We run a touring robot-combat show and need a new radio-controlled fighting machine for our own team. It is a featherweight combat robot, dressed as a snake, with biting jaws at the front and a wedge at the tail.

1. Quantity: one a year.
2. Mass ready to fight: no more than the class limit of 13.6 kg.
3. It must fit our transport crate, 1,000 x 700 x 400 mm inside, with everything fitted.
4. Top speed at least 2 m/s, and it must turn on the spot.
5. Six minutes of fighting (0.1 h) on a charge. Our pit equipment is 12 V. Charging must not need the covers off.
6. The jaws must open to at least 150 mm between the tips and shut within 3 s on command, with at least 150 N at the tips all the way. They must also snap shut by themselves when an opponent is hit head-on.
7. The lower jaw and the wedge must each bear 130 N, the weight of an opponent, without damage. We want to hold and drag opponents, not lift them.
8. The wedge's edge must lie on the arena floor by itself, and follow dips and humps of 10 mm.
9. It must work with our 40 MHz, three-channel transmitter (servo pulses of 1 to 2 ms) and stop if the signal is lost.
10. A marshal must be able to cut all power by hand from outside, and to see whether it is live.
11. Cost aim: 2,500 euros for materials, bought parts and outside work.
12. We have a general workshop with machine tools, welding, sheet work, printers and an electronics bench. Foundries, moulders, platers, cutting firms, heat treaters, board makers and the usual catalogues are within reach.

# The design

**Mass and layout**

An opponent at the limit weighs 13.6 x 9.81 = 133 N, which is the 130 N on jaw or wedge. The harder case is my own charge: 13.6 kg at 2.7 m/s carries 50 J, and the nose has to absorb it.

I choose two wheels, one each side of a flat box, steered by their difference in speed, with the tail on a ball castor. Four wheels would hold a line better, but two more cost 1.5 kg before axles and gears, and the mass is not there.

The cost aim picks the wheels: blow-moulded ride-on tractor wheels, 270 x 80 mm. They are hollow, so each of the two M6 bolts clamps an aluminium sleeve through both skins. Hard plastic grips less than rubber; what that leaves for dragging is still open.

The same aim picks gearmotors of the cordless-drill pattern, 570 rpm and 0.9 N m rated. Straight on the axle, one would push with only 0.9 / 0.135 = 6.7 N. Two of them on the axle line would also end 18 mm from the middle, where the jaw drive must lie. So each motor hangs below and ahead of its axle and drives through 24 and 72 teeth, module 1.5. That gives 190 rpm, or 2.7 m/s, and about 2.5 N m lasting. Spinning a tyre takes about 54 N x 0.5 x 0.135 m = 3.6 N m; the motor gives 10 N m for two seconds.

The wheel's middle overhangs the outer bearing by 63 mm. With both robots' weight on one wheel, 260 N x 63 mm = 16.4 N m, or 97 MPa in the 12 mm axle. Hardened and tempered 42CrMo4 leaves room for knocks. Two 6001 bearings, 48 mm apart, sit in 10 mm aluminium plates, so each drive is a unit that slides in from the side.

**A mouth that shuts when it is hit**

Pneumatics would snap the jaws, but they bring a bottle, valves and pressure checks. An electric screw actuator alone is too slow to answer a blow. I combine an actuator with a sprung ram. The tongue is a 10 mm spike on a crosshead, and two pairs of links join the crosshead to the jaws. Behind it a 28 mm sleeve slides over the actuator's rod. A cross pin in that rod pulls the sleeve by the ends of two slots, so the actuator can shut the jaws. A blow on the spike drives the sleeve back along the same slots and shuts them at once.

The actuator gives 750 N over 50 mm at 20 mm/s, so the jaws shut in 2.5 s. Its 37.5 J spread over the 0.182 m by which the tips close is a mean of 206 N. The links stand steep when the mouth is open, which raises the start to about 410 N. From half shut on I calculate 172 N at the lowest, before friction.

The jaw blades are 5 mm S355. The upper one is 14 mm deep 41 mm behind its tip: 410 x 41 / (5 x 14² / 6) = 103 MPa. The lower one peaks near 115 MPa. If the upper jaw alone is jammed open, it takes the whole pull: 1,030 N at its tip and 259 MPa, which S355 still holds. Rolled 1.5 mm flanks, welded on, make the snake's head.

The recoil spring rises from 85 to 445 N in 51 mm and stores 13.5 J. A full-speed charge brings more, so the sleeve's collar then lands on an acetal guide in the steel post. The blow passes through the post's bolts into two upright spines and the floor; the actuator's screw feels only the spring's 445 N.

**A tail that stays down**

The centre of mass should fall about 55 mm behind the axle, which holds the tail down with 7 N m. Astern, and in braking from a charge, the motors' reaction lifts the tail, so I limit each wheel to 3 N m that way. Few ready-made speed controllers limit the current by direction. I therefore make three equal boards of my own, two for the wheels and one for the jaws.

The battery is a 12 V, 5 Ah lead-acid block close to the rear wall. Lithium would be lighter but dearer, and here the weight is useful: 1.65 kg at 0.24 m gives 3.9 of the 7 N m.

A fixed wedge would stand off the floor at every dip. Mine hangs on two lugs and lies down by its own weight at 36 degrees, with curved slots ending its swing. With the castor on a 10 mm hump the tip has to drop 20 mm, and a dip under it asks for 10 more. A droop of 4 degrees would give only 14, so the slots allow 9 degrees, or 30 mm. The sheet is aluminium; a 2 mm steel tongue, bevelled beneath, carries the slope to the floor. With 130 N at its tip, 60 mm beyond the sheet, it sees at most 7.8 N m on a section 105 mm wide, or 111 MPa. If the tip hangs over a hollow, the stops share 130 x 184 / 32 = 750 N. The sheet's edge is turned down by 19 mm and stands 12 mm off the floor, so that a hump passes under it. A fold of 31 mm would be stiffer, but it would stand only 0.7 mm off and ground first. Between the cheeks the short one sees at most 130 x 178 / 4 = 5.8 N m, or 75 MPa if it bears that alone.

**Making one**

One robot a year pays for no tooling. The hull is 2 mm 5052, laser-cut and folded, so its shapes are flats, flanges and round-cornered windows. In steel the floor alone would weigh 2.2 kg instead of 0.75. The post and blades, which take the blows, are steel. Round pieces are turned, the crosshead and guides milled, and the bowl-shaped motor guards printed in nylon powder. The lid is routed polycarbonate and stands on 28 mm nylon spacers, clear of the gears, which rise 3.5 mm above the side walls.

The battery feeds a 40 A fuse, then a removable link on the right rear quarter, then two bus bars. A charging socket sits between fuse and link. A lamp on the lid shows that the link is in. Motor leads pass through grommets into the guards, and no cable crosses a moving joint. The receiver's aerial stands on an insulator beside the post.

Assembly starts with the spines and front wall riveted to the floor, then skid, rear wall, post, ram and actuator. The drives slide in from the sides before the side walls close them. Jaws, aerial, wedge, electrics, battery and wheels follow, and the lid goes on last. Eight screws open it for service.

**Check against the brief**

- Quantity: met; nothing needs tooling.
- Mass: missed. I allowed 12 kg, but the pieces add up to about 13.3, and some 0.35 of loom, boots and paint bring it to 13.65, just past the limit. The striker named below adds about 0.3, so 13.95 − 13.6 = 0.35 kg must be saved elsewhere. Which pieces can be lightened, and still bear their loads, has to be worked out. Weigh it before every event.
- Crate: met, at 886 x 596 x 334 mm with tongue and aerial, inside 1,000 x 700 x 400.
- Speed: met on the motor's rated speed, 2.7 m/s against 2. It turns on the spot.
- Six minutes at 12 V: to be tested. Both tyres slipping throughout, at 11 A each, would take 2.2 Ah of the 5. At 22 A a lead-acid block gives only about half its rating, so that case is close. Charging with the lid on: met.
- Jaws: gape met, 176 mm against 150; closing time met, 2.5 s against 3; force 172 N at its lowest by calculation, so friction may take 22 N before it falls below 150, to be tested. Snapping shut on a hit: missed against low or flat-sided opponents. The spike's tip is 200 mm above the floor and 24 mm behind the lower jaw's, so a low robot passes beneath it and an upright side meets the jaw first. A second striker must be added below the mouth, so that the bite stays free, and keep ahead of the lower jaw until that has shut. It must push the ram from guides of its own, because so low a blow would cock the pull rod. Its shape has to be worked out and tried. At 0.3 kg it would take 0.3 x 9.81 x 0.34 = 1 N m from the 7 that hold the tail down, so the wheels' 3 N m limit must come down with it. On what does reach the spike, to be tested; so are the lower jaw after a full-speed charge into a wall, and the guide after one that lands on the spike, which leaves it 50 − 13.5 = 36.5 J to stop.
- 130 N on the lower jaw: met for strength, under 40 MPa in the blade, where S355 yields at 355. But about 20 N there rocks the robot forward until the jaw lies on the floor, so it holds and cannot lift. Dragging isn't shown: astern, the 3 N m limit leaves 2 x 3 / 0.135 = 44 N, which moves 133 N only at a friction below 0.33. Grip and limit have to be worked out for an opponent with its wheels braked, and weight moved aft if they fall short.
- 130 N on the wedge: met, 111 of 355 MPa in the tongue.
- Wedge on the floor: met by calculation on the flat and over rounded humps and dips of 10 mm. Over humps the tip can rise 58 mm. A hump under the castor lifts the tail so far that the tip has to drop 20 mm, and it can drop 30. In a 10 mm dip the sheet's turned-down edge, 45 mm further in, sinks 8 of its 12 mm and stays clear; the tongue itself needs a dip that reaches 16 mm in under it. The castor's ball shows only 5 mm below its cover, so a sharp step will catch it. That stays open until you tell me whether your arena has any; if so, the castor needs a larger ball.
- Radio: matched. The boards brake when pulses stop, so the receiver's fail-safe must be set to stop or centre them; to be tested with the wheels raised.
- Power cut and live sign: met, by the link and the lamp.
- Cost: not costed, so the 2,500 euros aren't shown; materials, bought parts and outside work must be priced and added up before release. The wheels, drill-pattern motors, lead-acid battery and folded sheet all serve it.

One more trade-off is the gap under the lid, which cools the inside but would let swarf in. Of the moving parts, only the wheel bearings and the actuator's rod are sealed. Swarf on live parts can start a fire, and through an open gap a finger could reach the gears. So a skirt of nylon mesh with 1 mm openings is glued under the lid and comes off with it. It hangs 8 to 12 mm down outside the walls, which back it against a push, and the front wall's corners rise to meet it. The vents in the motor guards are printed as slits of 1.5 mm, since 8 mm ones would let swarf through to the brush tabs. Rubber boots, not in the model yet, go over the terminals, and the boards get two coats of insulating lacquer, with their connectors masked. Fine dust still gets in, and so can small slivers, through gaps of 2 to 3 mm round the pull rod, at the front corners and beside the wedge's bracket, which is why the live parts are covered as well. Whether the motors and boards then stay cool has to be tested.

Open points, not yet in the model that follows:

- Bite on impact: holds up release.
- Mass: holds up release.
- Dragging: holds up release.
- Cost: holds up release.

design.py (build123d, millimetres) builds the pieces and their assembly, and ends with product, the parts list, where each made piece names the folder of its shop programs. Its other words: bodies: what moves as one, the first standing still; joins: how the copies of a body hold; joints: a tree, each at 0 in the pose drawn; after: joints that move first; holds_by: the pair that keeps a setting, or hand, or load; lifted: off the floor for this move; flexible: thin and springy; stops: copies that meet at the end of a range; loops: pins that close a linkage; couples: gears, screws, belts and cables; rolls: how it runs on the floor; springs: their two ends; cables: drawn only; order: each copy with the way it comes from, and how far; show: about six seconds of the product at work; set: formed after fitting; along: threaded on before the wire is fixed; carries: the load of its use; yearly: how many are made in a year; spec: the ratings, loads, sizes and flows of such a product; drives: what moves each axis; tools: tool points with their payload. Part 1 of 3:

FILE: design.py
"""Featherweight combat robot: two tractor wheels, biting jaws round a sprung spike, and a hinged tail wedge."""
from math import acos, asin, atan2, ceil, cos, degrees, dist, hypot, pi, radians, sin, sqrt, tan

from build123d import *

# The hull's frame has its origin amid the axles: x toward the tail, y to the right, z square to the floor plate.

LEFT, RIGHT = -1, 1
SIDES = (LEFT, RIGHT)
UP, DOWN, AFT, AHEAD = (0, 0, 1), (0, 0, -1), (1, 0, 0), (-1, 0, 0)
ON_END = (Align.CENTER, Align.CENTER, Align.MIN)
HANGING = (Align.CENTER, Align.CENTER, Align.MAX)

# Holes and standard parts
CLEAR = {3: 3.4, 4: 4.5, 5: 5.5, 6: 6.6, 8: 9}
PITCH = {3: 0.5, 4: 0.7, 5: 0.8, 6: 1, 8: 1.25}
RIVET_HOLE, CLINCH_HOLE, STUD_HOLE, TAPPING_PILOT = 4.1, 6.4, 5, 3.3
RIVET_HEAD, RIVET_SINK = 8.4, 120  # of a countersunk rivet: diameter and angle
GROMMET_D, AERIAL_GROMMET_D, GROMMET_PLAY = 11, 6, 0.2
PIN_PLAY = 0.25  # of a shoulder screw or sleeve in a cut hole
WASHER_T, MOTOR_WASHER_T, SKID_WASHER_T, LID_WASHER_T = 1.6, 0.8, 2, 1
THICK_WASHER = {5: (5.3, 15, 2), 6: (6.4, 17, 3)}  # DIN 7349: each keeps a nut off the undercut of a shoulder screw
BUSH_GRIP = 0.03  # of a sintered bush, r7 as sold, in a reamed seat
LEAD_IN = 0.5

# Wheels
WHEEL_R, WHEEL_W, TRACK = 135, 80, 516
LUGS, LUG_PHASE = 16, 15
GROOVE = ((41, 101, 2, 7, 4), (35, 112, 0, 9, 5), (25, 120, -3, 10, 5), (13, 129, -11, 7, 4))  # height, floor radius, slant, opening each way
RIB_W, RIM_R, DISH_R, DISH_Z = 20, 92, 69, 20
WHEEL_BOLT_R, WHEEL_STUD_R = 56, 32
WHEEL_SKIN, WHEEL_SLEEVE_D, WHEEL_SLEEVE_L = 3, 12, 2 * DISH_Z
AXLE_D = 12

# Hull
NOSE_UP = 10  # it rests on its tail
SHEET = 2
BEND = 2 * SHEET  # outside radius
FLANGE = 22
FLANGE_HOLE = 13  # from the outside of the bend
FLOOR_Z, WALL_TOP, LID_Z = -34, 52, 80
DECK_Z = FLOOR_Z + SHEET
FRONT_X, CORNER_X, REAR_X = -110, 212, 310
HALF_W = 203
INSIDE_Y = HALF_W - SHEET
REAR_Y = INSIDE_Y - (REAR_X - CORNER_X)
LEAN = 6  # of the front wall and the post
FRONT_TOP = LID_Z - 1
SIDE_FLANGE_X = (90, 180)
TAB_X = 186
DRIVE_NOTCH_X = (-62, 50)
AIR_WAY, AIR_WAY_Y = (48, 80, 10), 86  # over each motor
SPINE_Y, SPINE_END, SPINE_TOP, SPINE_CREST = 24, 169, LID_Z - 0.5, (-94, 122)
SPINE_WINDOWS = ((-56, 48, 70, 44), (19, 44, 64, 52), (91, 44, 64, 52), (62, -3, 60, 26), (119, -3, 38, 26))  # x, z, length, height
SPINE_WINDOW_R = 12

# Lid
LID_T, BORDER_T = 2, 2
LID_PLAN = ((-123, 205), (158, 205), (158, 297), (200, 297), (328, 148))
LID_CORNER_R = 12
WINDOW_X, WINDOW_L, WINDOW_W, WINDOW_R = 140, 240, 230, 60
SPACER_D = 20
LID_POSTS = [*[(x, s * (HALF_W - FLANGE_HOLE)) for x in (-100, 50, 198) for s in SIDES], *[(REAR_X - FLANGE_HOLE, s * 70) for s in SIDES]]
LAMP_AT, LAMP_DOME, LAMP_D, LAMP_HOLE = (-52, 168), 18, 12, 12.2
LAMP_PLUG_AT, LAMP_PLUG = (LAMP_AT[0], 90), (12, 28, 9)  # under the lid, well inboard of the gear
MESH_FRONT, MESH_LOW, MESH_FOOT, MESH_T, MESH_PLAY = -121, 40, 12, 0.6, 0.3  # the skirt that closes the gap under the lid

# Drives, by the distance from the middle
MODULE, GEAR_TEETH, PINION_TEETH, BACKLASH = 1.5, 72, 24, 0.1
CENTRES = MODULE * (GEAR_TEETH + PINION_TEETH) / 2
MOTOR_X = -30
MOTOR_Z = -sqrt(CENTRES**2 - MOTOR_X**2)
MESH = degrees(atan2(MOTOR_Z, MOTOR_X))
WHEEL_TURN = MESH + 29 * 360 / GEAR_TEETH
PLATE_T, PLATE_HALF, SEAT_RIM_R, TIE_RIM_R = 10, 78, 21, 10
MOTOR_PLATE_Y, BEARING_PLATE_Y = 141, INSIDE_Y - PLATE_T
PLATE_GAP = BEARING_PLATE_Y - MOTOR_PLATE_Y - PLATE_T
PLATE_WINDOW_X, PLATE_WINDOW_Z, PLATE_WINDOW_R = (19, 59), (-25, 9), 6
NECK_WINDOW_X, NECK_WINDOW_Z = -47, -40  # the front window runs on down toward the motor
BEAM_WINDOW = ((20, 12.5), (55, 8.5), (55, -2.5), (20, -10))  # each side of the outer bearing
LOBE_R = 26
BEARING_D, BEARING_W, BEARING_RING_D, BEARING_SHOULDER_D = 28, 8, 17, 24  # 6001-2RS
BEARING_SEAT, JOURNAL_D = BEARING_D + 0.02, AXLE_D + 0.01  # the standing ring slides in G7, the turning one is pressed on k6
TIES = ((-68, 4), (68, 4))
TIE_D, SPIGOT_D, SPIGOT_L, TIE_THREAD = 14, 10, 4, 12
FOOT_X, FOOT_THREAD = 72, 11
NOSE_D, NOSE_L, GEARBOX_D, GEARBOX_L, CAN_D, CAN_L = 30, 22, 50, 56, 42, 67
MOTOR_SCREW_R, BRUSH_TAB_R = 20, 14
MOTOR_TURN = MESH + 90  # its screws straddle the line of centres, so that a key passes the gear to all four
SPINDLE_D, SPINDLE_PITCH, SPINDLE_SHOULDER, SPINDLE_END = 9.525, 25.4 / 24, 28, 44  # drill spindle, 3/8-24 UNF
PINION_W, PINION_L, PINION_HUB_D = 11, 18, 18
GEAR_Y, GEAR_W, GEAR_HUB_L, GEAR_BORE, GEAR_DISH_D, GEAR_DISH = 170.5, 8, 16, 15, 96, 4
GEAR_HOLES, GEAR_HOLE_R, GEAR_HOLE_D = 6, 33, 26
BOSS_D, AXLE_COLLAR_D = 26, BEARING_RING_D
KEYS = {GEAR_BORE: (5, 16, 3, 2.3), AXLE_D: (4, 20, 2.5, 1.8)}  # DIN 6885 A, by the shaft: width, length, depth in the shaft and in the hub
CIRCLIPS = {GEAR_BORE: (14.3, 2.2, 3.6), AXLE_D: (11.5, 1.8, 3.3)}  # DIN 471, by the shaft: groove, width of the ring, height of the lugs
CIRCLIP_T, CIRCLIP_GROOVE, CIRCLIP_PLAY = 1, 1.1, 0.1
HUB_Y = TRACK / 2 - DISH_Z
HUB_ARM_T, HUB_ARM_W, HUB_BOSS_L, HUB_RECESS_D, HUB_RECESS = 10, 16, 16, 21, 2
HUB_SPACER_D, HUB_SPACER_BORE = 16, 12.2
AXLE_Y, AXLE_END_Y = MOTOR_PLATE_Y + PLATE_T - BEARING_W, 284
END_PLAY, SLIP, SEAT_EDGE = 0.3, 0.04, 0.3

# Motor guards
GUARD_ROWS = ((-2, 40, 59), (50, 45, 60), (100, 64, 63), (150, 78, 65), (HALF_W, 80, 64))  # y, half length, depth
GUARD_WALL = 1.6
GUARD_LUGS = [(s * x, y) for x, y in ((36, 58), (52, 128)) for s in SIDES]
VENT_Y, VENT_DEPTH, VENT_L, VENT_W, VENT_PITCH = 160, 28, 15, 1.5, (17, 3.5)  # slits that keep swarf out

# Post, in its own frame at the foot of the front wall
POST_W, POST_DEPTH, POST_TOP, POST_FOOT, POST_HEEL = 40, 69, 134, -80, 25
POST_IN = POST_W / 2 - SHEET
POST_FLANGE_Z, POST_FLANGE_Y = (10, 106), 47
POST_BOLT_Y, POST_BOLT_Z = 37, (23, 93)
PIVOT_X, UPPER_PIVOT_Z, LOWER_PIVOT_Z = -54, 120, -62

# Jaws, each from its pivot
BLADE_T, SHELL_T, SEAM_GAP = 5, 1.5, 0.1
JAW_BOSS_D, JAW_BOSS_L, JAW_ROOT_R = 16, 2 * POST_IN - 0.8, 16
JAW_PIN, JAW_BUSH_D, JAW_BUSH_L = 8, 12, 12
LINK_PIN, LINK_HOLE, LINK_BUSH_D, EYE_R = 6, 6.03, 10, 10
UPPER_ARM, LOWER_ARM = 58, 86
# root, back, hooked tip and mouth side: corners with the middles of their arcs between them
UPPER_BLADE = ((0, 16), (-11, 19), (-22, 20.5), (-62, 23), (-134, 14), (-145, 5), (-151, -10), (-141, -1), (-128, 3), (-92, 2), (-64, -14))
LOWER_BLADE = ((4, -15), (-11, -24), (-28, -31), (-88, -44), (-150, -29), (-165, -19), (-173, -5), (-160, -11), (-146, -13), (-100, -25), (-52, -16))
BLADE_WINDOW, BLADE_WINDOW_R = ((-84, 13), (-18, 13), (-43, -22)), 8  # in the upper blade, between its shells
# keel: its crest in the jaw; ends: of the keel; rim: from the tip back, up the flank
UPPER_SHELL = dict(keel=(-62, 20), way=-1, flare=33, radius=550, ends=(-74, 40), rim=((-74, 13), (-56, 23), (-38, 36), (-6, 59), (18, 60), (40, 22)))
LOWER_SHELL = dict(keel=(-88, -41), way=1, flare=22, radius=350, ends=(-62, 60), rim=((-62, 19), (-40, 30), (-22, 47), (2, 69), (28, 75), (57, 47)))

RAM_Z, STROKE, RECOIL = -4, 50, 51  # the actuator's stroke, and how far a blow drives the ram before its collar lands on the guide
CROSSHEAD_X, BARREL_L, BARREL_W, BARREL_H, EAR_T, EARS, EAR_R = -215, 32, 16, 20, 6, (19, -28), 8
LINK_L, LINK_W, LINK_T, LINK_GRIP = 32, 14, 2.5, 12
SPIKE_D, SPIKE_L, SPIKE_POINT, SPIKE_TIP_D, SPIKE_RISE = 10, 96, 42, 2, 7
SPIKE_SOCKET, SPIKE_SHANK, SPIKE_PIN_D, SPIKE_PIN_AT = 10.1, 22, 3, 15
TENON_D, TENON_L, TENON_PIN_D, TENON_PIN_L, TENON_PIN_AT = 16, 16, 4, 26, 10  # the crosshead's tenon in the pull rod
ROD_D, ROD_BORE, ROD_PLAY, ROD_COLLAR_D, ROD_COLLAR_L = 28, 20.25, 0.3, 34, 5
ROD_PIN, ROD_PIN_L, ROD_SLOT_W, ROD_SLOT_L, ROD_TAIL = 6, 30, 6.4, RECOIL + 2, 12
SPRING_SEAT, SPRING_D, SPRING_WIRE, SPRING_COILS, SPRING_FREE, SPRING_L = 20, 19.5, 2.8, 19, 134, 122  # 7.1 N/mm: 85 N fitted, 445 N at the stop
GUIDE_L, GUIDE_H, GUIDE_BOLT_Z = 26, 54, 20
REAR_GUIDE_X, REAR_GUIDE_L, REAR_GUIDE_FOOT = -65, 12, 20
ACT_RET, ACT_PIN, ACT_LUG, ACT_ROD, ACT_TUBE = 155, 6.4, 20, 20, 33
ACT_MOTOR, ACT_OFF, ACT_CAN, ACT_GEAR = 38, 38, 58, 30
ROD_X = CROSSHEAD_X + BARREL_L / 2
GUIDE_X = ROD_X + ROD_COLLAR_L + RECOIL + GUIDE_L / 2
ROD_PIN_AT = SPRING_SEAT + SPRING_L + ACT_ROD / 2
ROD_L, ROD_PIN_X = ROD_PIN_AT + ROD_TAIL, ROD_X + ROD_PIN_AT
ACT_X = ROD_PIN_X + ACT_RET + STROKE
ACT_SPACER_D, ACT_SPACER_L = 14, SPINE_Y - ACT_LUG / 2

# Wedge and skid
WEDGE_TOP, WEDGE_SLOPE, WEDGE_RUN = (318, 76), 26, 206
WEDGE_TOP_Y, WEDGE_LIP_Y = 139, 89
WEDGE_CHEEK = ((0, 80), (10, 108), (200, 8))
EDGE_FOLD, EDGE_FLANGE, EDGE_W = 40, 19, 172  # the turned-down edge, short enough for a hump of 10 to pass under it
LIP_LAP, LIP_ROOT_Y, LIP_TIP_Y, LIP_BEVEL = 26, 60, 36, 30  # a steel tongue carries the slope on over that edge to the floor
LIP_L = LIP_LAP - WEDGE_RUN + (WHEEL_R - WEDGE_TOP[0] * sin(radians(NOSE_UP)) + WEDGE_TOP[1] * cos(radians(NOSE_UP))) / sin(radians(NOSE_UP + WEDGE_SLOPE)) + SHEET / tan(radians(NOSE_UP + WEDGE_SLOPE))
LIP_RIVET_Y, LIP_RIVET_AT = (-45, -15, 15, 45), 13
HINGE, HINGE_LIFT, HINGE_DROOP = (332, 52), 15, 9  # the droop lets the lip find the floor, even with the castor on a hump
STOP_R, STOP_ANGLE = 32, -65
BRACKET_T, BRACKET_Y, BRACKET_Z, BRACKET_WINDOW = 3, 59, (-32, 54), (58, 56, 8)
BRACKET_SCREW_Y, BRACKET_SCREW_Z = 38, (FLOOR_Z + FLANGE_HOLE, 36)  # the lower pair also takes the floor's flange
LUG_T, LUG_SEAM, LUG_SCREW_AT, LUG_THREAD = 10, (8, 76), (42, 64), 15.5
SLEEVE_D, SLEEVE_BORE, SLEEVE_L = 10, 6.2, LUG_T + 1
LUG_Y = BRACKET_Y + SLEEVE_L / 2
SKID_X, SKID_D, SKID_THREAD = 291, 32, 24
CASTOR_BALL, CASTOR_CUP, CASTOR_CUP_L, CASTOR_RIM, CASTOR_RIM_T, CASTOR_LIP, CASTOR_GRIP = 15, 24, 12, 31, 2, 4.4, 0.1  # ball castor 15, press-in 24
SKID_L = FLOOR_Z - CASTOR_RIM_T + (WHEEL_R - CASTOR_BALL / 2 - SKID_X * sin(radians(NOSE_UP))) / cos(radians(NOSE_UP))

# Aerial, in the post's frame
AERIAL_X, AERIAL_Y, SHELF_Z, SHELF_W = -23, -45, -24, 38
INSULATOR_D, INSULATOR_L, INSULATOR_EDGE = 15, 16, 2.5
INSULATOR_BORE, INSULATOR_SPIGOT, INSULATOR_SPIGOT_L = 6.2, 9, 1.7
AERIAL_STUD_D, AERIAL_ABOVE, AERIAL_BELOW, AERIAL_THREAD = 6, 25, 46, 30
AERIAL_COLLAR_D, AERIAL_COLLAR_L, AERIAL_EDGE = 9, 4, 0.7
WHIP_D, WHIP_HOLE, WHIP_SOCKET, WHIP_FOOT, WHIP_L, WHIP_RAKE, WHIP_R = 1.5, 1.6, 10, 14, 190, 8, 10

# Electrics
BATTERY_L, BATTERY_W, BATTERY_H, BATTERY_TAB = 90, 101, 70, (23, 58)  # lead-acid block of 5 Ah, on its side
PAD_L, PAD_W, PAD_T, PAD_SQUEEZE = 70, 30, 9, 1.5
RAIL_L, RAIL_W, RAIL_H, RAIL_LEAD_IN, RAIL_SCREW_AT, RAIL_PILOT_L = 64, 14, 22, (4, 8), 22, 14
RAIL_Y, REAR_RAIL_Z = BATTERY_W / 2 + 0.5, 8
# The battery lies as far aft as it can, between two rails; the strap's pads press it down and against a third on the rear wall.
BATTERY_X, BATTERY_Z = REAR_X - SHEET - RAIL_H - BATTERY_L / 2, WALL_TOP - PAD_T + PAD_SQUEEZE - BATTERY_H
STRAP_W, STRAP_FOOT, STRAP_X = 30, 14.5, BATTERY_X - BATTERY_L / 2 - PAD_T + PAD_SQUEEZE
BOARD_L, BOARD_W, BOARD_T, BOARD_CORNER_R, MOUNT_H = 84, 62, 1.6, 3, 10
BOARD_HOLES, BOARD_HOLE_D = [(a * 37.5, b * 26.5) for a in SIDES for b in SIDES], 3.2
BOARD_SUPPLY, BOARD_MOTOR, BOARD_SERVO, XT60_PITCH = (-35, 0), (35, 0), (-20, 25), 7.2
BOARDS = ((102, -100), (102, 100), (207, -116))  # left wheel, right wheel, jaws
RECEIVER_AT, RECEIVER_SIZE = (-45, -112), (47, 33, 17)
FUSE_AT, FUSE_STUDS = (213, 98), 20
BREAKER_AT, BREAKER_STUDS = (213, 126), 7
BLOCK_AT, BLOCK_PITCH, BLOCK_ROW = (175, 160), 12, 9
TERMINAL_H = 20
SOCKET_Z, CHARGE_AT = 14, 42
XT60, XT90 = (15.8, 8.4, XT60_PITCH, 12.5), (21, 10.4, 11, 16)  # panel sockets: width, height, pitch of the contacts, place of the screws
MOTOR_LEAD_AT, AERIAL_LEAD_AT = (4, 86), (-55, 16)
POWER_CLIP, LAMP_CLIP, CLIP_BAND, CLIP_LEGS, CLIP_W = 10, 5, 2.3, 1.6, 12  # P-clips: bores, band with its lining, legs together, width
CLIP_SCREW_AT = {POWER_CLIP: 13.5, LAMP_CLIP: 11.5}
REAR_RUN, LAMP_RUN = (86, 24), ((-70, 100), (105, 138))  # where the clips hold the leads


def at(point, z_dir, x_dir=None):
    return Plane(origin=point, x_dir=x_dir, z_dir=z_dir).location


def spot(place, *point):
    return (place * Pos(*point)).position


def way(place, direction=UP):
    return spot(place, *direction) - place.position


def polar(radius, angle, centre=(0, 0)):
    return centre[0] + radius * cos(radians(angle)), centre[1] + radius * sin(radians(angle))


def under(x, y):
    return at((x, y, FLOOR_Z), DOWN)


def outside(side, x, y, z):
    return at((x, side * y, z), (0, side, 0), AFT)


HULL = Location((0, 0, WHEEL_R), (0, NOSE_UP, 0))
POST = Location((FRONT_X, 0, FLOOR_Z), (0, -LEAN, 0))
FRONT_FACE = Plane(POST * at((0, 0, 0), AFT, (0, 1, 0)))
WEDGE = Location((WEDGE_TOP[0], 0, WEDGE_TOP[1]), (0, WEDGE_SLOPE, 0)) * Pos(0, 0, -SHEET)
LIP = WEDGE * Pos(WEDGE_RUN - LIP_LAP, 0, SHEET)
AERIAL = POST * Pos(AERIAL_X, AERIAL_Y, SHELF_Z)
SPIKE = Pos(CROSSHEAD_X, 0, RAM_Z) * Rot(0, SPIKE_RISE - 90, 0) * Pos(0, 0, BARREL_L / 2)
SOCKET = at(((REAR_X + CORNER_X) / 2, (REAR_Y + INSIDE_Y) / 2, SOCKET_Z), (1, 1, 0), (-1, 1, 0))
CHARGE_SOCKET = SOCKET * Pos(CHARGE_AT, 0, 0)
SOCKETS = ((SOCKET, XT60), (CHARGE_SOCKET, XT90))
BOARD_PLACES = [Location((x, y, DECK_Z + MOUNT_H), (0, 0, 180)) for x, y in BOARDS]
RAILS = [*[Location((BATTERY_X, s * RAIL_Y, DECK_Z), (0, 0, 90 - 90 * s)) for s in SIDES], at((REAR_X - SHEET, 0, REAR_RAIL_Z + RAIL_W / 2), AHEAD, (0, 1, 0))]
CASTOR = Pos(SKID_X, 0, FLOOR_Z - SKID_L)
MOTOR_SCREWS = [polar(MOTOR_SCREW_R, 45 + 90 * k) for k in range(4)]
PLATE_SCREWS = [polar(MOTOR_SCREW_R, MOTOR_TURN + 45 + 90 * k) for k in range(4)]


def post_point(x, z):
    point = spot(POST, x, 0, z)
    return point.X, point.Z


def eye_angle(pivot, pin, arm, hand):
    """Where a jaw's arm points when its link reaches the crosshead's pin."""
    span = dist(pivot, pin)
    return degrees(atan2(pin[1] - pivot[1], pin[0] - pivot[0]) + hand * acos((arm**2 + span**2 - LINK_L**2) / (2 * arm * span)))


UPPER_PIVOT, LOWER_PIVOT = post_point(PIVOT_X, UPPER_PIVOT_Z), post_point(PIVOT_X, LOWER_PIVOT_Z)
UPPER_PIN, LOWER_PIN = ((CROSSHEAD_X, RAM_Z + z) for z in EARS)
UPPER_ANGLE, LOWER_ANGLE = eye_angle(UPPER_PIVOT, UPPER_PIN, UPPER_ARM, -1), eye_angle(LOWER_PIVOT, LOWER_PIN, LOWER_ARM, 1)
UPPER_EYE, LOWER_EYE = polar(UPPER_ARM, UPPER_ANGLE, UPPER_PIVOT), polar(LOWER_ARM, LOWER_ANGLE, LOWER_PIVOT)
UPPER_SWING = eye_angle(UPPER_PIVOT, (CROSSHEAD_X + RECOIL, UPPER_PIN[1]), UPPER_ARM, -1) - UPPER_ANGLE
LOWER_SWING = LOWER_ANGLE - eye_angle(LOWER_PIVOT, (CROSSHEAD_X + RECOIL, LOWER_PIN[1]), LOWER_ARM, 1)
STOP = polar(STOP_R, STOP_ANGLE, HINGE)


# Where the fasteners bear, z out of the head; the sheets take their holes from these
def wall_places(side, points):
    return [outside(side, x, HALF_W, z) for x, z in points]


WALL_TO_FRONT = [post_point(FLANGE_HOLE, z) for z in (23, 66)]
WALL_TO_FLOOR = [(x, FLOOR_Z + FLANGE_HOLE) for x in (SIDE_FLANGE_X[0] + 15, SIDE_FLANGE_X[1] - 15)]
WALL_TO_REAR = [(TAB_X + 10, z) for z in (-16, 30)]
FRONT_SCREWS, FLOOR_SCREWS, REAR_SCREWS = ([p for s in SIDES for p in wall_places(s, points)] for points in (WALL_TO_FRONT, WALL_TO_FLOOR, WALL_TO_REAR))
BRACKET_LOW, BRACKET_HIGH = ([at((REAR_X + BRACKET_T, s * BRACKET_SCREW_Y, z), AFT) for s in SIDES] for z in BRACKET_SCREW_Z)
BRACKET_SCREWS = BRACKET_LOW + BRACKET_HIGH
STRAP_SCREWS = [Pos(STRAP_X - FLANGE_HOLE, 0, DECK_Z + SHEET), Pos(REAR_X - FLANGE_HOLE, 0, WALL_TOP + SHEET)]
FRONT_RIVETS = [under(FRONT_X + FLANGE_HOLE, s * y) for s in SIDES for y in (72, 172)]
SPINE_RIVETS = [under(x, s * (SPINE_Y + FLANGE_HOLE)) for s in SIDES for x in (-45, 25, 90, 155)]
RAIL_SCREWS = [rail * at((s * RAIL_SCREW_AT, RAIL_W / 2, -SHEET), DOWN) for rail in RAILS for s in SIDES]
REAR_RIVETS = [at((REAR_X, y, FLOOR_Z + FLANGE_HOLE), AFT) for y in (-84, -68, 68, 84)]
LIP_RIVETS = [LIP * Pos(LIP_RIVET_AT, y, SHEET) for y in LIP_RIVET_Y]
WEDGE_SCREWS = [WEDGE * Pos(x, s * LUG_Y, SHEET) for s in SIDES for x in LUG_SCREW_AT]
SHELF_RIVETS = [outside(LEFT, AERIAL_X + s * 10, POST_W / 2 + SHEET, SHELF_Z - 16) for s in SIDES]
POST_BOLTS = [at((-SHEET, s * POST_BOLT_Y, z), AHEAD) for s in SIDES for z in POST_BOLT_Z]
GUIDE_BOLTS = [outside(LEFT, GUIDE_X, POST_W / 2, RAM_Z + s * GUIDE_BOLT_Z) for s in SIDES]
REAR_GUIDE_BOLT = outside(LEFT, REAR_GUIDE_X, SPINE_Y + SHEET, RAM_Z + GUIDE_BOLT_Z)
FOOT_SCREWS = [under(k * FOOT_X, s * (MOTOR_PLATE_Y + PLATE_T / 2)) for s in SIDES for k in SIDES]
GUARD_SCREWS = [Pos(MOTOR_X + x, s * y, DECK_Z) for s in SIDES for x, y in GUARD_LUGS]
UNIT_SCREWS = [under(x + s * FUSE_STUDS, y) for x, y in (FUSE_AT, BREAKER_AT, BLOCK_AT) for s in SIDES]
POWER_CLIPS = [at((REAR_X - SHEET, s * REAR_RUN[0], REAR_RUN[1]), AHEAD, DOWN) for s in SIDES]
LAMP_CLIPS = [Location((*point, DECK_Z), (0, 0, 90 * s)) for point, s in zip(LAMP_RUN, SIDES)]
CLIP_SCREWS = [p * Pos(CLIP_SCREW_AT[d], 0, CLIP_LEGS) for d, clips in ((LAMP_CLIP, LAMP_CLIPS), (POWER_CLIP, POWER_CLIPS)) for p in clips]
MOUNTS = [board * Pos(x, y, 0) for board in BOARD_PLACES for x, y in BOARD_HOLES]
MOUNT_SCREWS = [under(m.position.X, m.position.Y) for m in MOUNTS]
SOCKET_SCREWS = [place * Pos(s * size[3], 0, 0) for place, size in SOCKETS for s in SIDES]
FLOOR_GROMMETS = [Pos(MOTOR_LEAD_AT[0], s * MOTOR_LEAD_AT[1], DECK_Z) for s in SIDES]
AERIAL_GROMMET = POST * at((0, *AERIAL_LEAD_AT), AHEAD)
LID_STUDS = [Pos(x, y, WALL_TOP) for x, y in LID_POSTS]


def pierce(places, d, depth=3 * SHEET):
    """Holes through the sheet under each fastener."""
    return [place * Pos(0, 0, -depth) * Solid.make_cylinder(d / 2, depth + 0.5) for place in places]


def fold(face, start, end, angle, t=SHEET):
    """A bend of inside radius t on the edge start-end of a sheet that stands on face; the flange leaves to the left of that edge.
    Gives the bend, and the plane to sketch the flange on: x along the edge from start, y outward."""
    a, b, up = face.from_local_coords(start), face.from_local_coords(end), face.z_dir
    edge = Plane(a, b - a, up)
    lift = 2 * t if angle > 0 else -t
    axis = Axis(a + up * lift, edge.x_dir if angle > 0 else -edge.x_dir)
    bend = Solid.revolve(Face(Wire.make_polygon([a, b, b + up * t, a + up * t])), abs(angle), axis)
    return bend, Plane(edge.location * Pos(0, 0, lift) * Rot(angle, 0, 0) * Pos(0, 0, -lift))


def flange(face, start, end, angle, length=FLANGE - BEND, t=SHEET):
    """A bend with a plain flange on it."""
    bend, plane = fold(face, start, end, angle, t)
    return bend + Solid.make_box(dist(start, end), length, t, plane)


def both_sides(half):
    """An outline from its right half."""
    return [*half, *[(x, -y) for x, y in reversed(half)]]


def outline(points):
    """A face through the points, whichever way round they run."""
    face = Face(Wire.make_polygon(points))
    return face if face.normal_at().Z > 0 else -face


def window(corners, radius):
    """A lightening window with round corners."""
    with BuildSketch() as opening:
        add(outline(corners))
        fillet(opening.vertices(), radius)
    return opening.sketch


# ---------------------------------------------------------------- hull

def make_floor():
    flat_y, flat_x = INSIDE_Y - BEND, REAR_X - SHEET - BEND
    (notch_a, notch_b), (flange_a, flange_b) = DRIVE_NOTCH_X, SIDE_FLANGE_X
    edge_y, notch_y, rear_y, relief = INSIDE_Y - 0.5, MOTOR_PLATE_Y - 2, REAR_Y - 10, 3
    face = Plane.XY.offset(FLOOR_Z)
    with BuildPart() as floor:
        with BuildSketch(face):
            add(outline(both_sides([(FRONT_X, edge_y), (notch_a, edge_y), (notch_a, notch_y), (notch_b, notch_y), (notch_b, edge_y),
                                    (flange_a - relief, edge_y), (flange_a - relief, flat_y - 1), (flange_a, flat_y - 1), (flange_a, flat_y),
                                    (CORNER_X, flat_y), (flat_x, flat_y - flat_x + CORNER_X)])))
            with Locations(*[(MOTOR_X, s * AIR_WAY_Y) for s in SIDES]):
                RectangleRounded(*AIR_WAY, mode=Mode.SUBTRACT)
        extrude(amount=SHEET)
        add(flange(face, (flange_a, flat_y), (flange_b, flat_y), 90))
        add(flange(face, (flange_b, -flat_y), (flange_a, -flat_y), 90))
        add(flange(face, (flat_x, rear_y), (flat_x, -rear_y), 90))
        add(pierce(FRONT_RIVETS + SPINE_RIVETS + REAR_RIVETS, RIVET_HOLE), mode=Mode.SUBTRACT)
        add(pierce(FLOOR_SCREWS + STRAP_SCREWS[:1] + CLIP_SCREWS[:2], CLINCH_HOLE) + pierce(BRACKET_LOW, CLINCH_HOLE, BRACKET_T + 3 * SHEET), mode=Mode.SUBTRACT)
        add(pierce(FOOT_SCREWS + UNIT_SCREWS, CLEAR[5]), mode=Mode.SUBTRACT)
        add(pierce(GUARD_SCREWS + RAIL_SCREWS[:4], CLEAR[4]) + pierce(MOUNT_SCREWS, CLEAR[3]), mode=Mode.SUBTRACT)
        add(pierce([under(SKID_X, 0)], CLEAR[8]) + pierce(FLOOR_GROMMETS, GROMMET_D + GROMMET_PLAY), mode=Mode.SUBTRACT)
    return floor.part


def make_front_wall():
    face, half, top_half, side_top = FRONT_FACE, INSIDE_Y - BEND, INSIDE_Y - FLANGE - 2, 80
    low = SHEET / cos(radians(LEAN)) + BEND * tan(radians(45 - LEAN / 2))
    high = (FRONT_TOP - FLOOR_Z) / cos(radians(LEAN)) - BEND * tan(radians(45 + LEAN / 2))
    ear_low, ear_high = ((z - FLOOR_Z) / cos(radians(LEAN)) for z in (WALL_TOP + 1.5, FRONT_TOP - 1))  # the corners rise to meet the lid's mesh
    right = [(half, low), (half, side_top + 2), (INSIDE_Y - 0.5, side_top + 2), (INSIDE_Y - 0.5, ear_low), (HALF_W, ear_low), (HALF_W, ear_high),
             (top_half + 1.5, ear_high), (top_half + 1.5, high)]
    with BuildPart() as wall:
        with BuildSketch(face):
            add(outline([*right, *[(-x, y) for x, y in reversed(right)]]))
        extrude(amount=SHEET)
        add(flange(face, (half - 6, low), (6 - half, low), 90 - LEAN))
        add(flange(face, (-top_half, high), (top_half, high), 90 + LEAN))
        add(flange(face, (half, side_top), (half, low + 4), 90))
        add(flange(face, (-half, low + 4), (-half, side_top), 90))
        add(pierce(FRONT_RIVETS, RIVET_HOLE) + pierce(FRONT_SCREWS, CLINCH_HOLE), mode=Mode.SUBTRACT)
        add(pierce([POST * p for p in POST_BOLTS], CLEAR[6]) + pierce([AERIAL_GROMMET], AERIAL_GROMMET_D + GROMMET_PLAY), mode=Mode.SUBTRACT)
        rod_way = POST * at((0, 0, (RAM_Z - FLOOR_Z) / cos(radians(LEAN))), AHEAD)
        add(pierce([rod_way], ROD_D + 4), mode=Mode.SUBTRACT)
    return wall.part


def make_left_wall():
    face, top = Plane.XZ.offset(INSIDE_Y), WALL_TOP - BEND
    front_low, front_high = FRONT_X + 1, FRONT_X + 1 - (top - FLOOR_Z) * tan(radians(LEAN))
    with BuildPart() as wall:
        with BuildSketch(face):
            add(outline([(front_low, FLOOR_Z), (CORNER_X, FLOOR_Z), (CORNER_X, top), (front_high, top)]))
        extrude(amount=SHEET)
        add(flange(face, (front_high + 4, top), (CORNER_X, top), -90))
        with Locations((0, FLANGE - HALF_W, WALL_TOP)):
            Box(64, 12, 3 * SHEET, mode=Mode.SUBTRACT)  # room for the gear
        add(pierce(wall_places(LEFT, WALL_TO_FRONT + WALL_TO_FLOOR + WALL_TO_REAR + list(TIES)), CLEAR[5]), mode=Mode.SUBTRACT)
        add(pierce(wall_places(LEFT, [(0, 0)]), HUB_SPACER_D + 3), mode=Mode.SUBTRACT)
        add(pierce(LID_STUDS, STUD_HOLE), mode=Mode.SUBTRACT)
    return wall.part


def make_right_wall():
    with BuildPart() as wall:
        add(mirror(make_left_wall(), Plane.XZ, mode=Mode.PRIVATE))
    return wall.part


def make_rear_wall():
    """Back, two slanted quarters, and the tabs for the side walls"""
    face, top = Plane.YZ.offset(REAR_X - SHEET), WALL_TOP - BEND
    setback = BEND * tan(pi / 8)
    half, slant, height = REAR_Y - setback, (REAR_X - CORNER_X) * sqrt(2) - 2 * setback, top - FLOOR_Z
    with BuildPart() as wall:
        with BuildSketch(face):
            add(outline([(-half, FLOOR_Z), (half, FLOOR_Z), (half, top), (-half, top)]))
        extrude(amount=SHEET)
        add(flange(face, (3 - half, top), (half - 3, top), -90))
        for start, end in (((half, top), (half, FLOOR_Z)), ((-half, FLOOR_Z), (-half, top))):
            bend, quarter = fold(face, start, end, -45)
            add(bend)
            with BuildSketch(quarter):
                Rectangle(height, slant, align=Align.MIN)
            extrude(amount=SHEET)
            add(flange(quarter, (0, slant), (height, slant), -45, CORNER_X - setback - TAB_X))
        add(pierce(REAR_RIVETS, RIVET_HOLE) + pierce(SOCKET_SCREWS, CLEAR[3]) + pierce(BRACKET_LOW, CLEAR[5]), mode=Mode.SUBTRACT)
        add(pierce(REAR_SCREWS + BRACKET_HIGH + CLIP_SCREWS[2:] + STRAP_SCREWS[1:], CLINCH_HOLE), mode=Mode.SUBTRACT)
        add(pierce(LID_STUDS[-2:], STUD_HOLE) + pierce(RAIL_SCREWS[4:], CLEAR[4]), mode=Mode.SUBTRACT)
        for place, (width, height, *_) in SOCKETS:
            with BuildSketch(Plane(place)):
                RectangleRounded(width + 0.6, height + 0.6, 1)
            extrude(amount=-SHEET, mode=Mode.SUBTRACT)
    return wall.part


def make_left_spine():
    """Takes the actuator's pull and the ram's blows from the post's bolts to the floor, and props the middle of the lid"""
    face, low = Plane.XZ.offset(SPINE_Y), DECK_Z + BEND
    front_low, front_high = (post_point(SHEET + BEND, z) for z in POST_FLANGE_Z)
    foot_x = FRONT_X + FLANGE + 2
    with BuildPart() as spine:
        with BuildSketch(face) as web:
            add(outline([front_low, (front_low[0] + 3, low), (SPINE_END, low), (SPINE_END, RAM_Z + 12), (SPINE_CREST[1], SPINE_TOP), (SPINE_CREST[0], SPINE_TOP),
                         (SPINE_CREST[0] - 6, front_high[1]), front_high]))
            fillet(web.vertices().filter_by_position(Axis.X, SPINE_CREST[0] - 1, SPINE_END + 1).filter_by_position(Axis.Y, RAM_Z, LID_Z), 8)
            for x, z, length, height in SPINE_WINDOWS:
                with Locations((x, z)):
                    RectangleRounded(length, height, SPINE_WINDOW_R, mode=Mode.SUBTRACT)
            with Locations((ROD_PIN_X + STROKE / 2, RAM_Z)):
                SlotCenterToCenter(STROKE, 22, mode=Mode.SUBTRACT)
            with Locations((ACT_X, RAM_Z)):
                Circle(CLEAR[6] / 2, mode=Mode.SUBTRACT)
        extrude(amount=SHEET)
        add(flange(face, (SPINE_END, low), (foot_x, low), 90))
        add(flange(face, front_low, front_high, 90, POST_FLANGE_Y - SPINE_Y - BEND))
        add(pierce(SPINE_RIVETS, RIVET_HOLE) + pierce([REAR_GUIDE_BOLT], CLEAR[5]) + pierce([POST * p for p in POST_BOLTS], CLEAR[6], 4 * SHEET), mode=Mode.SUBTRACT)
    return spine.part


def make_right_spine():
    with BuildPart() as spine:
        add(mirror(make_left_spine(), Plane.XZ, mode=Mode.PRIVATE))
    return spine.part


def lid_plan():
    with BuildSketch() as plan:
        add(outline(both_sides(LID_PLAN)))
        fillet(plan.vertices().group_by(Axis.X)[0], 4)
        fillet(plan.vertices().filter_by_position(Axis.X, 0, 400), LID_CORNER_R)
    return plan.sketch


def make_lid():
    with BuildPart() as lid:
        extrude(lid_plan(), amount=LID_T)
        with Locations(*LID_POSTS):
            Hole(CLEAR[6] / 2)  # wide, for the plastic to grow
        with Locations(LAMP_AT):
            Hole(LAMP_HOLE / 2)
    return lid.part


def make_lid_border():
    with BuildPart() as border:
        with BuildSketch():
            add(lid_plan())
            with Locations((WINDOW_X, 0)):
                RectangleRounded(WINDOW_L, WINDOW_W, WINDOW_R, mode=Mode.SUBTRACT)
            with Locations(*LID_POSTS):
                Circle(8.5, mode=Mode.SUBTRACT)
            with Locations(LAMP_AT):
                Circle(LAMP_DOME / 2 + 1, mode=Mode.SUBTRACT)
        extrude(amount=BORDER_T)
    return border.part


def spacer(d, bore, length, edge=LEAD_IN):
    with BuildPart() as piece:
        Cylinder(d / 2, length, align=ON_END)
        chamfer(piece.edges().filter_by(GeomType.CIRCLE), edge)
        Hole(bore / 2)
    return piece.part


def make_lid_spacer():
    """Tapped M5 right through: it stays on its stud when the lid comes off."""
    return spacer(SPACER_D, 5, LID_Z - WALL_TOP)


def make_skid():
    """Carries the tail on the ball castor that is pressed into its foot"""
    with BuildPart() as skid:
        Cylinder(SKID_D / 2, SKID_L, align=ON_END)
        with Locations((0, 0, SKID_L)):
            Hole((CASTOR_CUP - CASTOR_GRIP) / 2, CASTOR_CUP_L + 0.5)
        chamfer(skid.edges().group_by(Axis.Z)[0] + skid.edges().group_by(Axis.Z)[-1], LEAD_IN)
        Cylinder(4, SKID_THREAD, align=ON_END, mode=Mode.SUBTRACT)
        Cylinder(3.4, SKID_L, align=ON_END, mode=Mode.SUBTRACT)
    return skid.part


def guard_body(inset):
    """Lofted through half ellipses that start a little above the floor's underside."""
    sections, above = [], 2 + inset
    for y, half, depth in GUARD_ROWS:
        rim = [((half - inset) * cos(radians(a)), y, above - (depth - inset + above) * sin(radians(a))) for a in range(0, 181, 15)]
        sections.append(Wire([Edge.make_spline(rim, [DOWN, UP]), Edge.make_line(rim[-1], rim[0])]))
    return Solid.make_loft(sections)


def make_motor_guard():
    with BuildPart() as room:
        add(guard_body(GUARD_WALL))
        with Locations((0, HALF_W - GUARD_WALL, 0)):
            Box(200, 20, 200, align=(Align.CENTER, Align.MIN, Align.CENTER), mode=Mode.SUBTRACT)
        with BuildSketch(Plane.XY.offset(10)):  # screw lugs
            with Locations(*[(x + (15 if x > 0 else -15), y) for x, y in GUARD_LUGS]):
                SlotCenterToCenter(30, 11)
        extrude(amount=-24, mode=Mode.SUBTRACT)
    with BuildPart() as guard:
        add(guard_body(0))
        with Locations((0, 0.5, 0)):
            Box(200, HALF_W, 100, align=(Align.CENTER, Align.MIN, Align.MAX), mode=Mode.INTERSECT)
        add(room.part, mode=Mode.SUBTRACT)
        with Locations(*GUARD_LUGS):
            Hole(TAPPING_PILOT / 2, 15)
        with BuildSketch(Plane.YZ):
            with Locations((VENT_Y, -VENT_DEPTH)):
                with GridLocations(*VENT_PITCH, 3, 5):
                    SlotOverall(VENT_L, VENT_W)
        extrude(amount=100, both=True, mode=Mode.SUBTRACT)
    return guard.part


# ---------------------------------------------------------------- drives

def plate_plan():
    """A beam from spacer to spacer, deepest round the bearing."""
    (tie_x, tie_z), rim = TIES[1], TIE_RIM_R
    slope = 90 - degrees(asin((SEAT_RIM_R - rim) / hypot(tie_x, tie_z)))
    upper, lower = (degrees(atan2(tie_z, tie_x)) + s * slope for s in (1, -1))
    half = [polar(SEAT_RIM_R, upper), polar(rim, upper, TIES[1]), polar(rim, lower, TIES[1]), polar(SEAT_RIM_R, lower)]
    with BuildSketch() as plan:
        add(outline([*half, *[(-x, y) for x, y in reversed(half)]]))
        Circle(SEAT_RIM_R)
        with Locations(*TIES):
            Circle(rim)
    return plan.sketch


def seated_plate(plan, seat_z):
    """A plate with a bearing seat and the spacers' spigot seats on its face at seat_z."""
    with BuildPart() as plate:
        extrude(plan, amount=PLATE_T)
        with Locations(at((0, 0, seat_z), UP if seat_z else DOWN, AFT)):
            CounterBoreHole(BEARING_SHOULDER_D / 2, BEARING_SEAT / 2, BEARING_W)
        with Locations(*[at((x, y, seat_z), UP if seat_z else DOWN, AFT) for x, y in TIES]):
            CounterBoreHole(CLEAR[5] / 2, SPIGOT_D / 2, SPIGOT_L + 0.5)
        seats = plate.edges().filter_by(GeomType.CIRCLE).filter_by_position(Axis.Z, seat_z - 0.01, seat_z + 0.01)
        chamfer(seats.filter_by(lambda e: e.is_closed and round(2 * e.radius) in (BEARING_D, SPIGOT_D)), LEAD_IN)
    return plate.part


def make_left_motor_plate():
    (near, far), (low, high) = PLATE_WINDOW_X, PLATE_WINDOW_Z
    rear = [(near, high), (far, high), (far, low), (near, low)]
    front = [(-near, high), (-far, high), (-far, low), (NECK_WINDOW_X, low), (NECK_WINDOW_X, NECK_WINDOW_Z), (-near, NECK_WINDOW_Z)]
    with BuildSketch() as plan:
        add(plate_plan())
        add(outline([(-PLATE_HALF, DECK_Z), (PLATE_HALF, DECK_Z), (TIES[1][0] + TIE_RIM_R, TIES[1][1]), (TIES[0][0] - TIE_RIM_R, TIES[0][1])]))
        with Locations((MOTOR_X, MOTOR_Z)):
            Circle(LOBE_R)
            Rectangle(2 * LOBE_R, DECK_Z - MOTOR_Z, align=(Align.CENTER, Align.MIN))
            Circle(NOSE_D / 2, mode=Mode.SUBTRACT)
            with Locations(*PLATE_SCREWS):
                Circle(CLEAR[4] / 2, mode=Mode.SUBTRACT)
        fillet(plan.vertices().filter_by_position(Axis.Y, DECK_Z - 1, DECK_Z + 1).filter_by_position(Axis.X, -70, 70), 3)
        for corners in (front, rear):
            add(window(corners, PLATE_WINDOW_R), mode=Mode.SUBTRACT)
    with BuildPart() as plate:
        add(seated_plate(plan.sketch, PLATE_T))
        with Locations(*[at((s * FOOT_X, DECK_Z, PLATE_T / 2), (0, 1, 0)) for s in SIDES]):
            Cylinder(2.5, FOOT_THREAD, align=ON_END, mode=Mode.SUBTRACT)
            Cylinder(2.1, FOOT_THREAD + 3, align=ON_END, mode=Mode.SUBTRACT)
    return plate.part


def make_right_motor_plate():
    with BuildPart() as plate:
        add(mirror(make_left_motor_plate(), Plane.XZ, mode=Mode.PRIVATE))
    return plate.part


def make_bearing_plate():
    with BuildSketch() as plan:
        add(plate_plan())
        for s in SIDES:
            add(window([(s * x, z) for x, z in BEAM_WINDOW], PLATE_WINDOW_R), mode=Mode.SUBTRACT)
    return seated_plate(plan.sketch, 0)


def make_drive_spacer():
    length = PLATE_GAP + 2 * SPIGOT_L
    with BuildPart() as tie:
        Cylinder((SPIGOT_D - SLIP) / 2, length, align=ON_END)
        chamfer(tie.edges().filter_by(GeomType.CIRCLE), LEAD_IN)
        with Locations((0, 0, SPIGOT_L)):
            Cylinder(TIE_D / 2, PLATE_GAP, align=ON_END)
        with Locations(at((0, 0, 0), UP), at((0, 0, length), DOWN)):
            Cylinder(2.5, TIE_THREAD, align=ON_END, mode=Mode.SUBTRACT)
            Cylinder(2.1, TIE_THREAD + 3, align=ON_END, mode=Mode.SUBTRACT)
    return tie.part


AXLE_SHOULDER = BEARING_W + PLATE_GAP - END_PLAY
AXLE_JOURNAL_END = 2 * BEARING_W + PLATE_GAP + 1
GEAR_SEAT_Y, HUB_SEAT_Y = (GEAR_Y - GEAR_HUB_L, GEAR_Y + GEAR_W - GEAR_DISH), (HUB_Y - HUB_ARM_T - HUB_BOSS_L, HUB_Y - HUB_RECESS)
SEATS = {GEAR_BORE: GEAR_SEAT_Y, AXLE_D: HUB_SEAT_Y}  # each runs from a shoulder to a circlip, with its key in the middle
OUTER_BEARING_Y = AXLE_Y + AXLE_SHOULDER
HUB_SPACER_L = HUB_SEAT_Y[0] - OUTER_BEARING_Y - BEARING_W


def make_axle():
    with BuildPart() as axle:
        Cylinder((AXLE_D - SLIP) / 2, AXLE_END_Y - AXLE_Y, align=ON_END)
        Cylinder(JOURNAL_D / 2, AXLE_JOURNAL_END, align=ON_END)  # journals for two 6001
        chamfer(axle.edges().group_by(Axis.Z)[0] + axle.edges().group_by(Axis.Z)[-1], LEAD_IN)
        with Locations((0, 0, BEARING_W)):
            Cylinder((GEAR_BORE - SLIP) / 2, AXLE_SHOULDER - BEARING_W, align=ON_END)
            chamfer(axle.edges().filter_by(GeomType.CIRCLE).group_by(SortBy.RADIUS)[-1].sort_by(Axis.Z)[-1], SEAT_EDGE)
            Cylinder(AXLE_COLLAR_D / 2, GEAR_SEAT_Y[0] - AXLE_Y - BEARING_W, align=ON_END)
        for d, (start, end) in SEATS.items():
            width, length, depth, _ = KEYS[d]
            with BuildSketch(Plane.YZ.offset(d / 2 - depth)):
                with Locations((0, (start + end) / 2 - AXLE_Y)):
                    SlotOverall(length, width, rotation=90)
            extrude(amount=depth, mode=Mode.SUBTRACT)
            with BuildSketch(Plane.XY.offset(end - AXLE_Y + CIRCLIP_PLAY + CIRCLIP_T - CIRCLIP_GROOVE)):
                Circle(d / 2 + 1)
                Circle(CIRCLIPS[d][0] / 2, mode=Mode.SUBTRACT)
            extrude(amount=CIRCLIP_GROOVE, mode=Mode.SUBTRACT)
    return axle.part


def keyway(d):
    """Broached through a hub's bore, toward +x."""
    width, _, _, depth = KEYS[d]
    return Solid.make_box(d / 2 + depth, width, 100, Plane((0, -width / 2, -50)))


def make_hub_spacer():
    """From the outer bearing's inner ring, through the wall, to the wheel's hub."""
    return spacer(HUB_SPACER_D, HUB_SPACER_BORE, HUB_SPACER_L, SEAT_EDGE)


def make_wheel_sleeve():
    """Takes a wheel bolt's clamp, so that the hollow wheel is not crushed, and drives both its skins."""
    return spacer(WHEEL_SLEEVE_D, CLEAR[6], WHEEL_SLEEVE_L)


def toothed(teeth):
    """Involute spur teeth of 20 degrees, the first on +x."""
    pitch_r, pressure = MODULE * teeth / 2, radians(20)
    base_r, root_r, tip_r = pitch_r * cos(pressure), pitch_r - 1.25 * MODULE, pitch_r + MODULE
    start_r = max(base_r + 0.05, pitch_r - 0.85 * MODULE)

    def half_angle(r):
        roll = acos(base_r / r)
        return degrees((pi * MODULE / 2 - BACKLASH) / (2 * pitch_r) + tan(pressure) - pressure - tan(roll) + roll)

    step = 360 / teeth
    rise, fall = ([polar(r, s * half_angle(r)) for r in (start_r, pitch_r, tip_r)] for s in SIDES)
    root = (fall[0], polar(root_r, step / 2), polar(start_r, step - half_angle(start_r)))
    tooth = [Edge.make_three_point_arc(*rise), Edge.make_line(rise[2], fall[2]), Edge.make_three_point_arc(*fall[::-1]), Edge.make_three_point_arc(*root)]
    return Face(Wire([edge.rotate(Axis.Z, k * step) for k in range(teeth) for edge in tooth]))


def make_gear():
    with BuildPart() as gear:
        extrude(toothed(GEAR_TEETH), amount=GEAR_W, dir=UP)
        Cylinder(BOSS_D / 2, GEAR_HUB_L, align=HANGING)
        with Locations((0, 0, GEAR_W)):
            CounterBoreHole(GEAR_BORE / 2, GEAR_DISH_D / 2, GEAR_DISH)
        chamfer(gear.edges().group_by(Axis.Z)[0], LEAD_IN)
        with PolarLocations(GEAR_HOLE_R, GEAR_HOLES, 30):
            Hole(GEAR_HOLE_D / 2)
        add(keyway(GEAR_BORE), mode=Mode.SUBTRACT)
    return gear.part


def make_pinion():
    with BuildPart() as pinion:
        extrude(toothed(PINION_TEETH), amount=PINION_W, dir=UP)
        Cylinder(PINION_HUB_D / 2, PINION_L, align=ON_END)
        chamfer(pinion.edges().group_by(Axis.Z)[-1], LEAD_IN)
        Hole(SPINDLE_D / 2)  # 3/8-24 UNF
    return pinion.part


def hub_plan():
    with BuildSketch() as plan:
        SlotCenterToCenter(2 * WHEEL_BOLT_R, HUB_ARM_W)
        Circle(BOSS_D / 2 + 4)
        fillet(plan.vertices().filter_by_position(Axis.X, -20, 20).filter_by(lambda v: abs(abs(v.Y) - HUB_ARM_W / 2) < 0.01), 12)
    return plan.sketch


def make_wheel_hub():
    with BuildPart() as hub:
        extrude(hub_plan(), amount=-HUB_ARM_T)
        Cylinder(BOSS_D / 2, HUB_ARM_T + HUB_BOSS_L, align=HANGING)
        Hole(AXLE_D / 2)
        chamfer(hub.edges().group_by(Axis.Z)[0], LEAD_IN)
        with GridLocations(2 * WHEEL_BOLT_R, 0, 2, 1):
            Hole(3)
        Hole(HUB_RECESS_D / 2, HUB_RECESS)  # room for the circlip
        add(keyway(AXLE_D), mode=Mode.SUBTRACT)
    return hub.part


def tread_groove(skin=0):
    """The gap between two lugs, from the side wall over the shoulder to the crown's rib; with skin, its back inside the wheel."""
    sections, rim_r, wider = [], WHEEL_R + 3, degrees(skin / WHEEL_R)
    for z, floor_r, slant, lead, trail in GROOVE:
        corners = ((rim_r, slant - lead - wider), (floor_r - skin, slant - 1 - wider), (floor_r - skin, slant + 1 + wider), (rim_r, slant + trail + wider))
        sections.append(Wire.make_polygon([(*polar(r, a), z - skin) for r, a in corners]))
    return Solid.make_loft(sections, ruled=True)


def tread(skin=0):
    """All the grooves; those of one side lie between those of the other."""
    groove = tread_groove(skin)
    return [side.rotate(Axis.Z, LUG_PHASE + 360 * (k + shift) / LUGS) for side, shift in ((groove, 0), (groove.mirror(Plane.XY), 0.5)) for k in range(LUGS)]

def wheel_hollow():
    """The one room inside the blown skin"""
    dish, flank, crown = DISH_Z - WHEEL_SKIN, WHEEL_W / 2 - 3 - WHEEL_SKIN, WHEEL_R - 2 - WHEEL_SKIN
    half = ((AXLE_D / 2 + WHEEL_SKIN, dish), (DISH_R + 9, dish), (RIM_R - 3, flank), (WHEEL_R - 14, flank + 1), (crown - 1, 27), (crown + 1, RIB_W / 2 - 2))
    with BuildPart() as hollow:
        with BuildSketch(Plane.XZ):
            add(outline(both_sides(half)))
        revolve(axis=Axis.Z)
        add(tread(WHEEL_SKIN), mode=Mode.SUBTRACT)
    return hollow.part


def make_wheel():
    """Blow-moulded wheel of a ride-on tractor; +z is its outer face. The builder opens two of its six moulded nuts for the sleeves with a hand drill"""
    half, rib, nave, bore = WHEEL_W / 2, RIB_W / 2, DISH_Z + 7, AXLE_D / 2 + 0.1
    hollow = wheel_hollow()
    with BuildPart() as wheel:
        with BuildSketch(Plane.XZ):
            with BuildLine():
                for s in SIDES:
                    Line((WHEEL_R, s * rib), (WHEEL_R - 1.5, s * (rib + 2.5)))
                    Line((WHEEL_R - 1.5, s * (rib + 2.5)), (WHEEL_R - 2.5, s * 28))
                    ThreePointArc((WHEEL_R - 2.5, s * 28), (WHEEL_R - 6, s * 35.5), (WHEEL_R - 14, s * (half - 1)))  # shoulder
                    ThreePointArc((WHEEL_R - 14, s * (half - 1)), (109, s * (half - 0.5)), (RIM_R + 5, s * (half - 3)))
                    ThreePointArc((RIM_R + 5, s * (half - 3)), (RIM_R, s * half), (RIM_R - 5, s * (half - 4)))  # rim bead
                    Polyline((RIM_R - 5, s * (half - 4)), (DISH_R + 10, s * (DISH_Z + 3)), (DISH_R + 6, s * (DISH_Z + 3)))
                    ThreePointArc((DISH_R + 6, s * (DISH_Z + 3)), (DISH_R + 3, s * (DISH_Z + 5)), (DISH_R, s * DISH_Z))
                Line((WHEEL_R, -rib), (WHEEL_R, rib))
                Polyline((DISH_R, -DISH_Z), (bore, -DISH_Z), (bore, DISH_Z), (15, DISH_Z), (17, nave + 3), (20, nave + 3), (22, nave + 1), (40, nave))
                ThreePointArc((40, nave), (44, nave - 2), (46, DISH_Z))
                Line((46, DISH_Z), (DISH_R, DISH_Z))
            make_face()
        revolve(axis=Axis.Z)
        add(tread(), mode=Mode.SUBTRACT)
        add(hollow, mode=Mode.SUBTRACT)
        with BuildSketch(Plane.XY.offset(DISH_Z)):  # moulded wheel nuts
            with Locations(*[polar(WHEEL_BOLT_R, a) for a in (60, 120, 240, 300)]):
                RegularPolygon(6, 6)
        extrude(amount=5)
        with Locations(*[(*polar(WHEEL_STUD_R, a), nave - 0.5) for a in (45, 135, 225, 315)]):
            Sphere(4)
        with GridLocations(2 * WHEEL_BOLT_R, 0, 2, 1):
            Hole(WHEEL_SLEEVE_D / 2 + 0.1)
    return wheel.part


# ---------------------------------------------------------------- post, jaws and ram

def make_left_post_cheek():
    face, (low, high) = Plane.XZ.offset(POST_IN), POST_FLANGE_Z
    guide = [(POST.inverse() * bolt).position for bolt in GUIDE_BOLTS]
    with BuildPart() as cheek:
        with BuildSketch(face) as plate:
            add(outline([(-BEND, high + 6), (PIVOT_X + 12, POST_TOP), (-POST_DEPTH, POST_TOP), (-POST_DEPTH, POST_FOOT), (POST_HEEL, POST_FOOT),
                         (POST_HEEL, -0.5 - POST_HEEL * tan(radians(LEAN))), (-BEND, -0.5 + BEND * tan(radians(LEAN)))]))
            fillet(plate.vertices().group_by(Axis.Y)[0] + plate.vertices().group_by(Axis.Y)[-1], 3)
            with Locations((PIVOT_X, UPPER_PIVOT_Z), (PIVOT_X, LOWER_PIVOT_Z)):
                Circle((JAW_PIN + PIN_PLAY) / 2, mode=Mode.SUBTRACT)
            with Locations(*[(p.X, p.Z) for p in guide]):
                Circle(CLEAR[5] / 2, mode=Mode.SUBTRACT)
        extrude(amount=SHEET)
        add(flange(face, (-BEND, high), (-BEND, low), 90, POST_FLANGE_Y - POST_IN - BEND))
        add(pierce(POST_BOLTS, CLEAR[6]) + pierce(SHELF_RIVETS, RIVET_HOLE), mode=Mode.SUBTRACT)
    return cheek.part


def make_right_post_cheek():
    with BuildPart() as cheek:
        add(mirror(make_left_post_cheek(), Plane.XZ, mode=Mode.PRIVATE))
    return cheek.part


def blade(points, arm, angle):
    eye = polar(arm, angle)
    with BuildPart() as piece:
        with BuildSketch():
            with BuildLine():
                for k in range(0, len(points) - 1, 2):
                    ThreePointArc(*points[k:k + 3])
                Polyline(points[-1], eye, (0, 0), points[0])
            make_face()
            with Locations(Location(polar(arm / 2, angle), angle)):
                SlotCenterToCenter(arm, 2 * EYE_R)
            Circle(JAW_ROOT_R + 1)
            Circle(JAW_BOSS_D / 2 + 0.1, mode=Mode.SUBTRACT)
            with Locations(eye):
                Circle(LINK_BUSH_D / 2, mode=Mode.SUBTRACT)
        extrude(amount=BLADE_T)
    return piece.part


def make_upper_jaw_blade():
    with BuildPart() as piece:
        add(blade(UPPER_BLADE, UPPER_ARM, UPPER_ANGLE))
        extrude(window(BLADE_WINDOW, BLADE_WINDOW_R), amount=BLADE_T, mode=Mode.SUBTRACT)
    return piece.part


def make_lower_jaw_blade():
    return blade(LOWER_BLADE, LOWER_ARM, LOWER_ANGLE)


def shell_outline(shell, side, stretch=lambda x: x):
    """A flank seen square to its crest; its keel is where the rolled sheet meets the blade."""
    radius, (tip, root), hand = shell["radius"], shell["ends"], -side * shell["way"]
    keel = [(x, (radius - sqrt(radius**2 - x**2)) / tan(radians(shell["flare"]))) for x in (root, 0, tip)]
    keel, rim = ([(hand * stretch(x), y) for x, y in points] for points in (keel, shell["rim"]))
    with BuildSketch() as flank:
        with BuildLine():
            ThreePointArc(*keel)
            Line(keel[2], rim[0])
            ThreePointArc(*rim[:3])
            ThreePointArc(*rim[2:5])
            Polyline(rim[4], rim[5], keel[0])
        make_face()
    return flank.sketch


def jaw_shell(shell, side):
    radius = shell["radius"]
    with BuildPart() as piece:
        with BuildSketch(Plane.XZ):
            with Locations((0, -radius)):
                Circle(radius + SHELL_T)
                Circle(radius, mode=Mode.SUBTRACT)
        extrude(amount=100, both=True)
        extrude(shell_outline(shell, side), amount=20, both=True, mode=Mode.INTERSECT)
    return piece.part


def shell_place(shell, side, pivot):
    flare, (x, z) = radians(shell["flare"]), shell["keel"]
    origin = (pivot[0] + x, side * (BLADE_T / 2 + SEAM_GAP), pivot[1] + z)
    return at(origin, (0, side * cos(flare), -shell["way"] * sin(flare)), (-side * shell["way"], 0, 0))
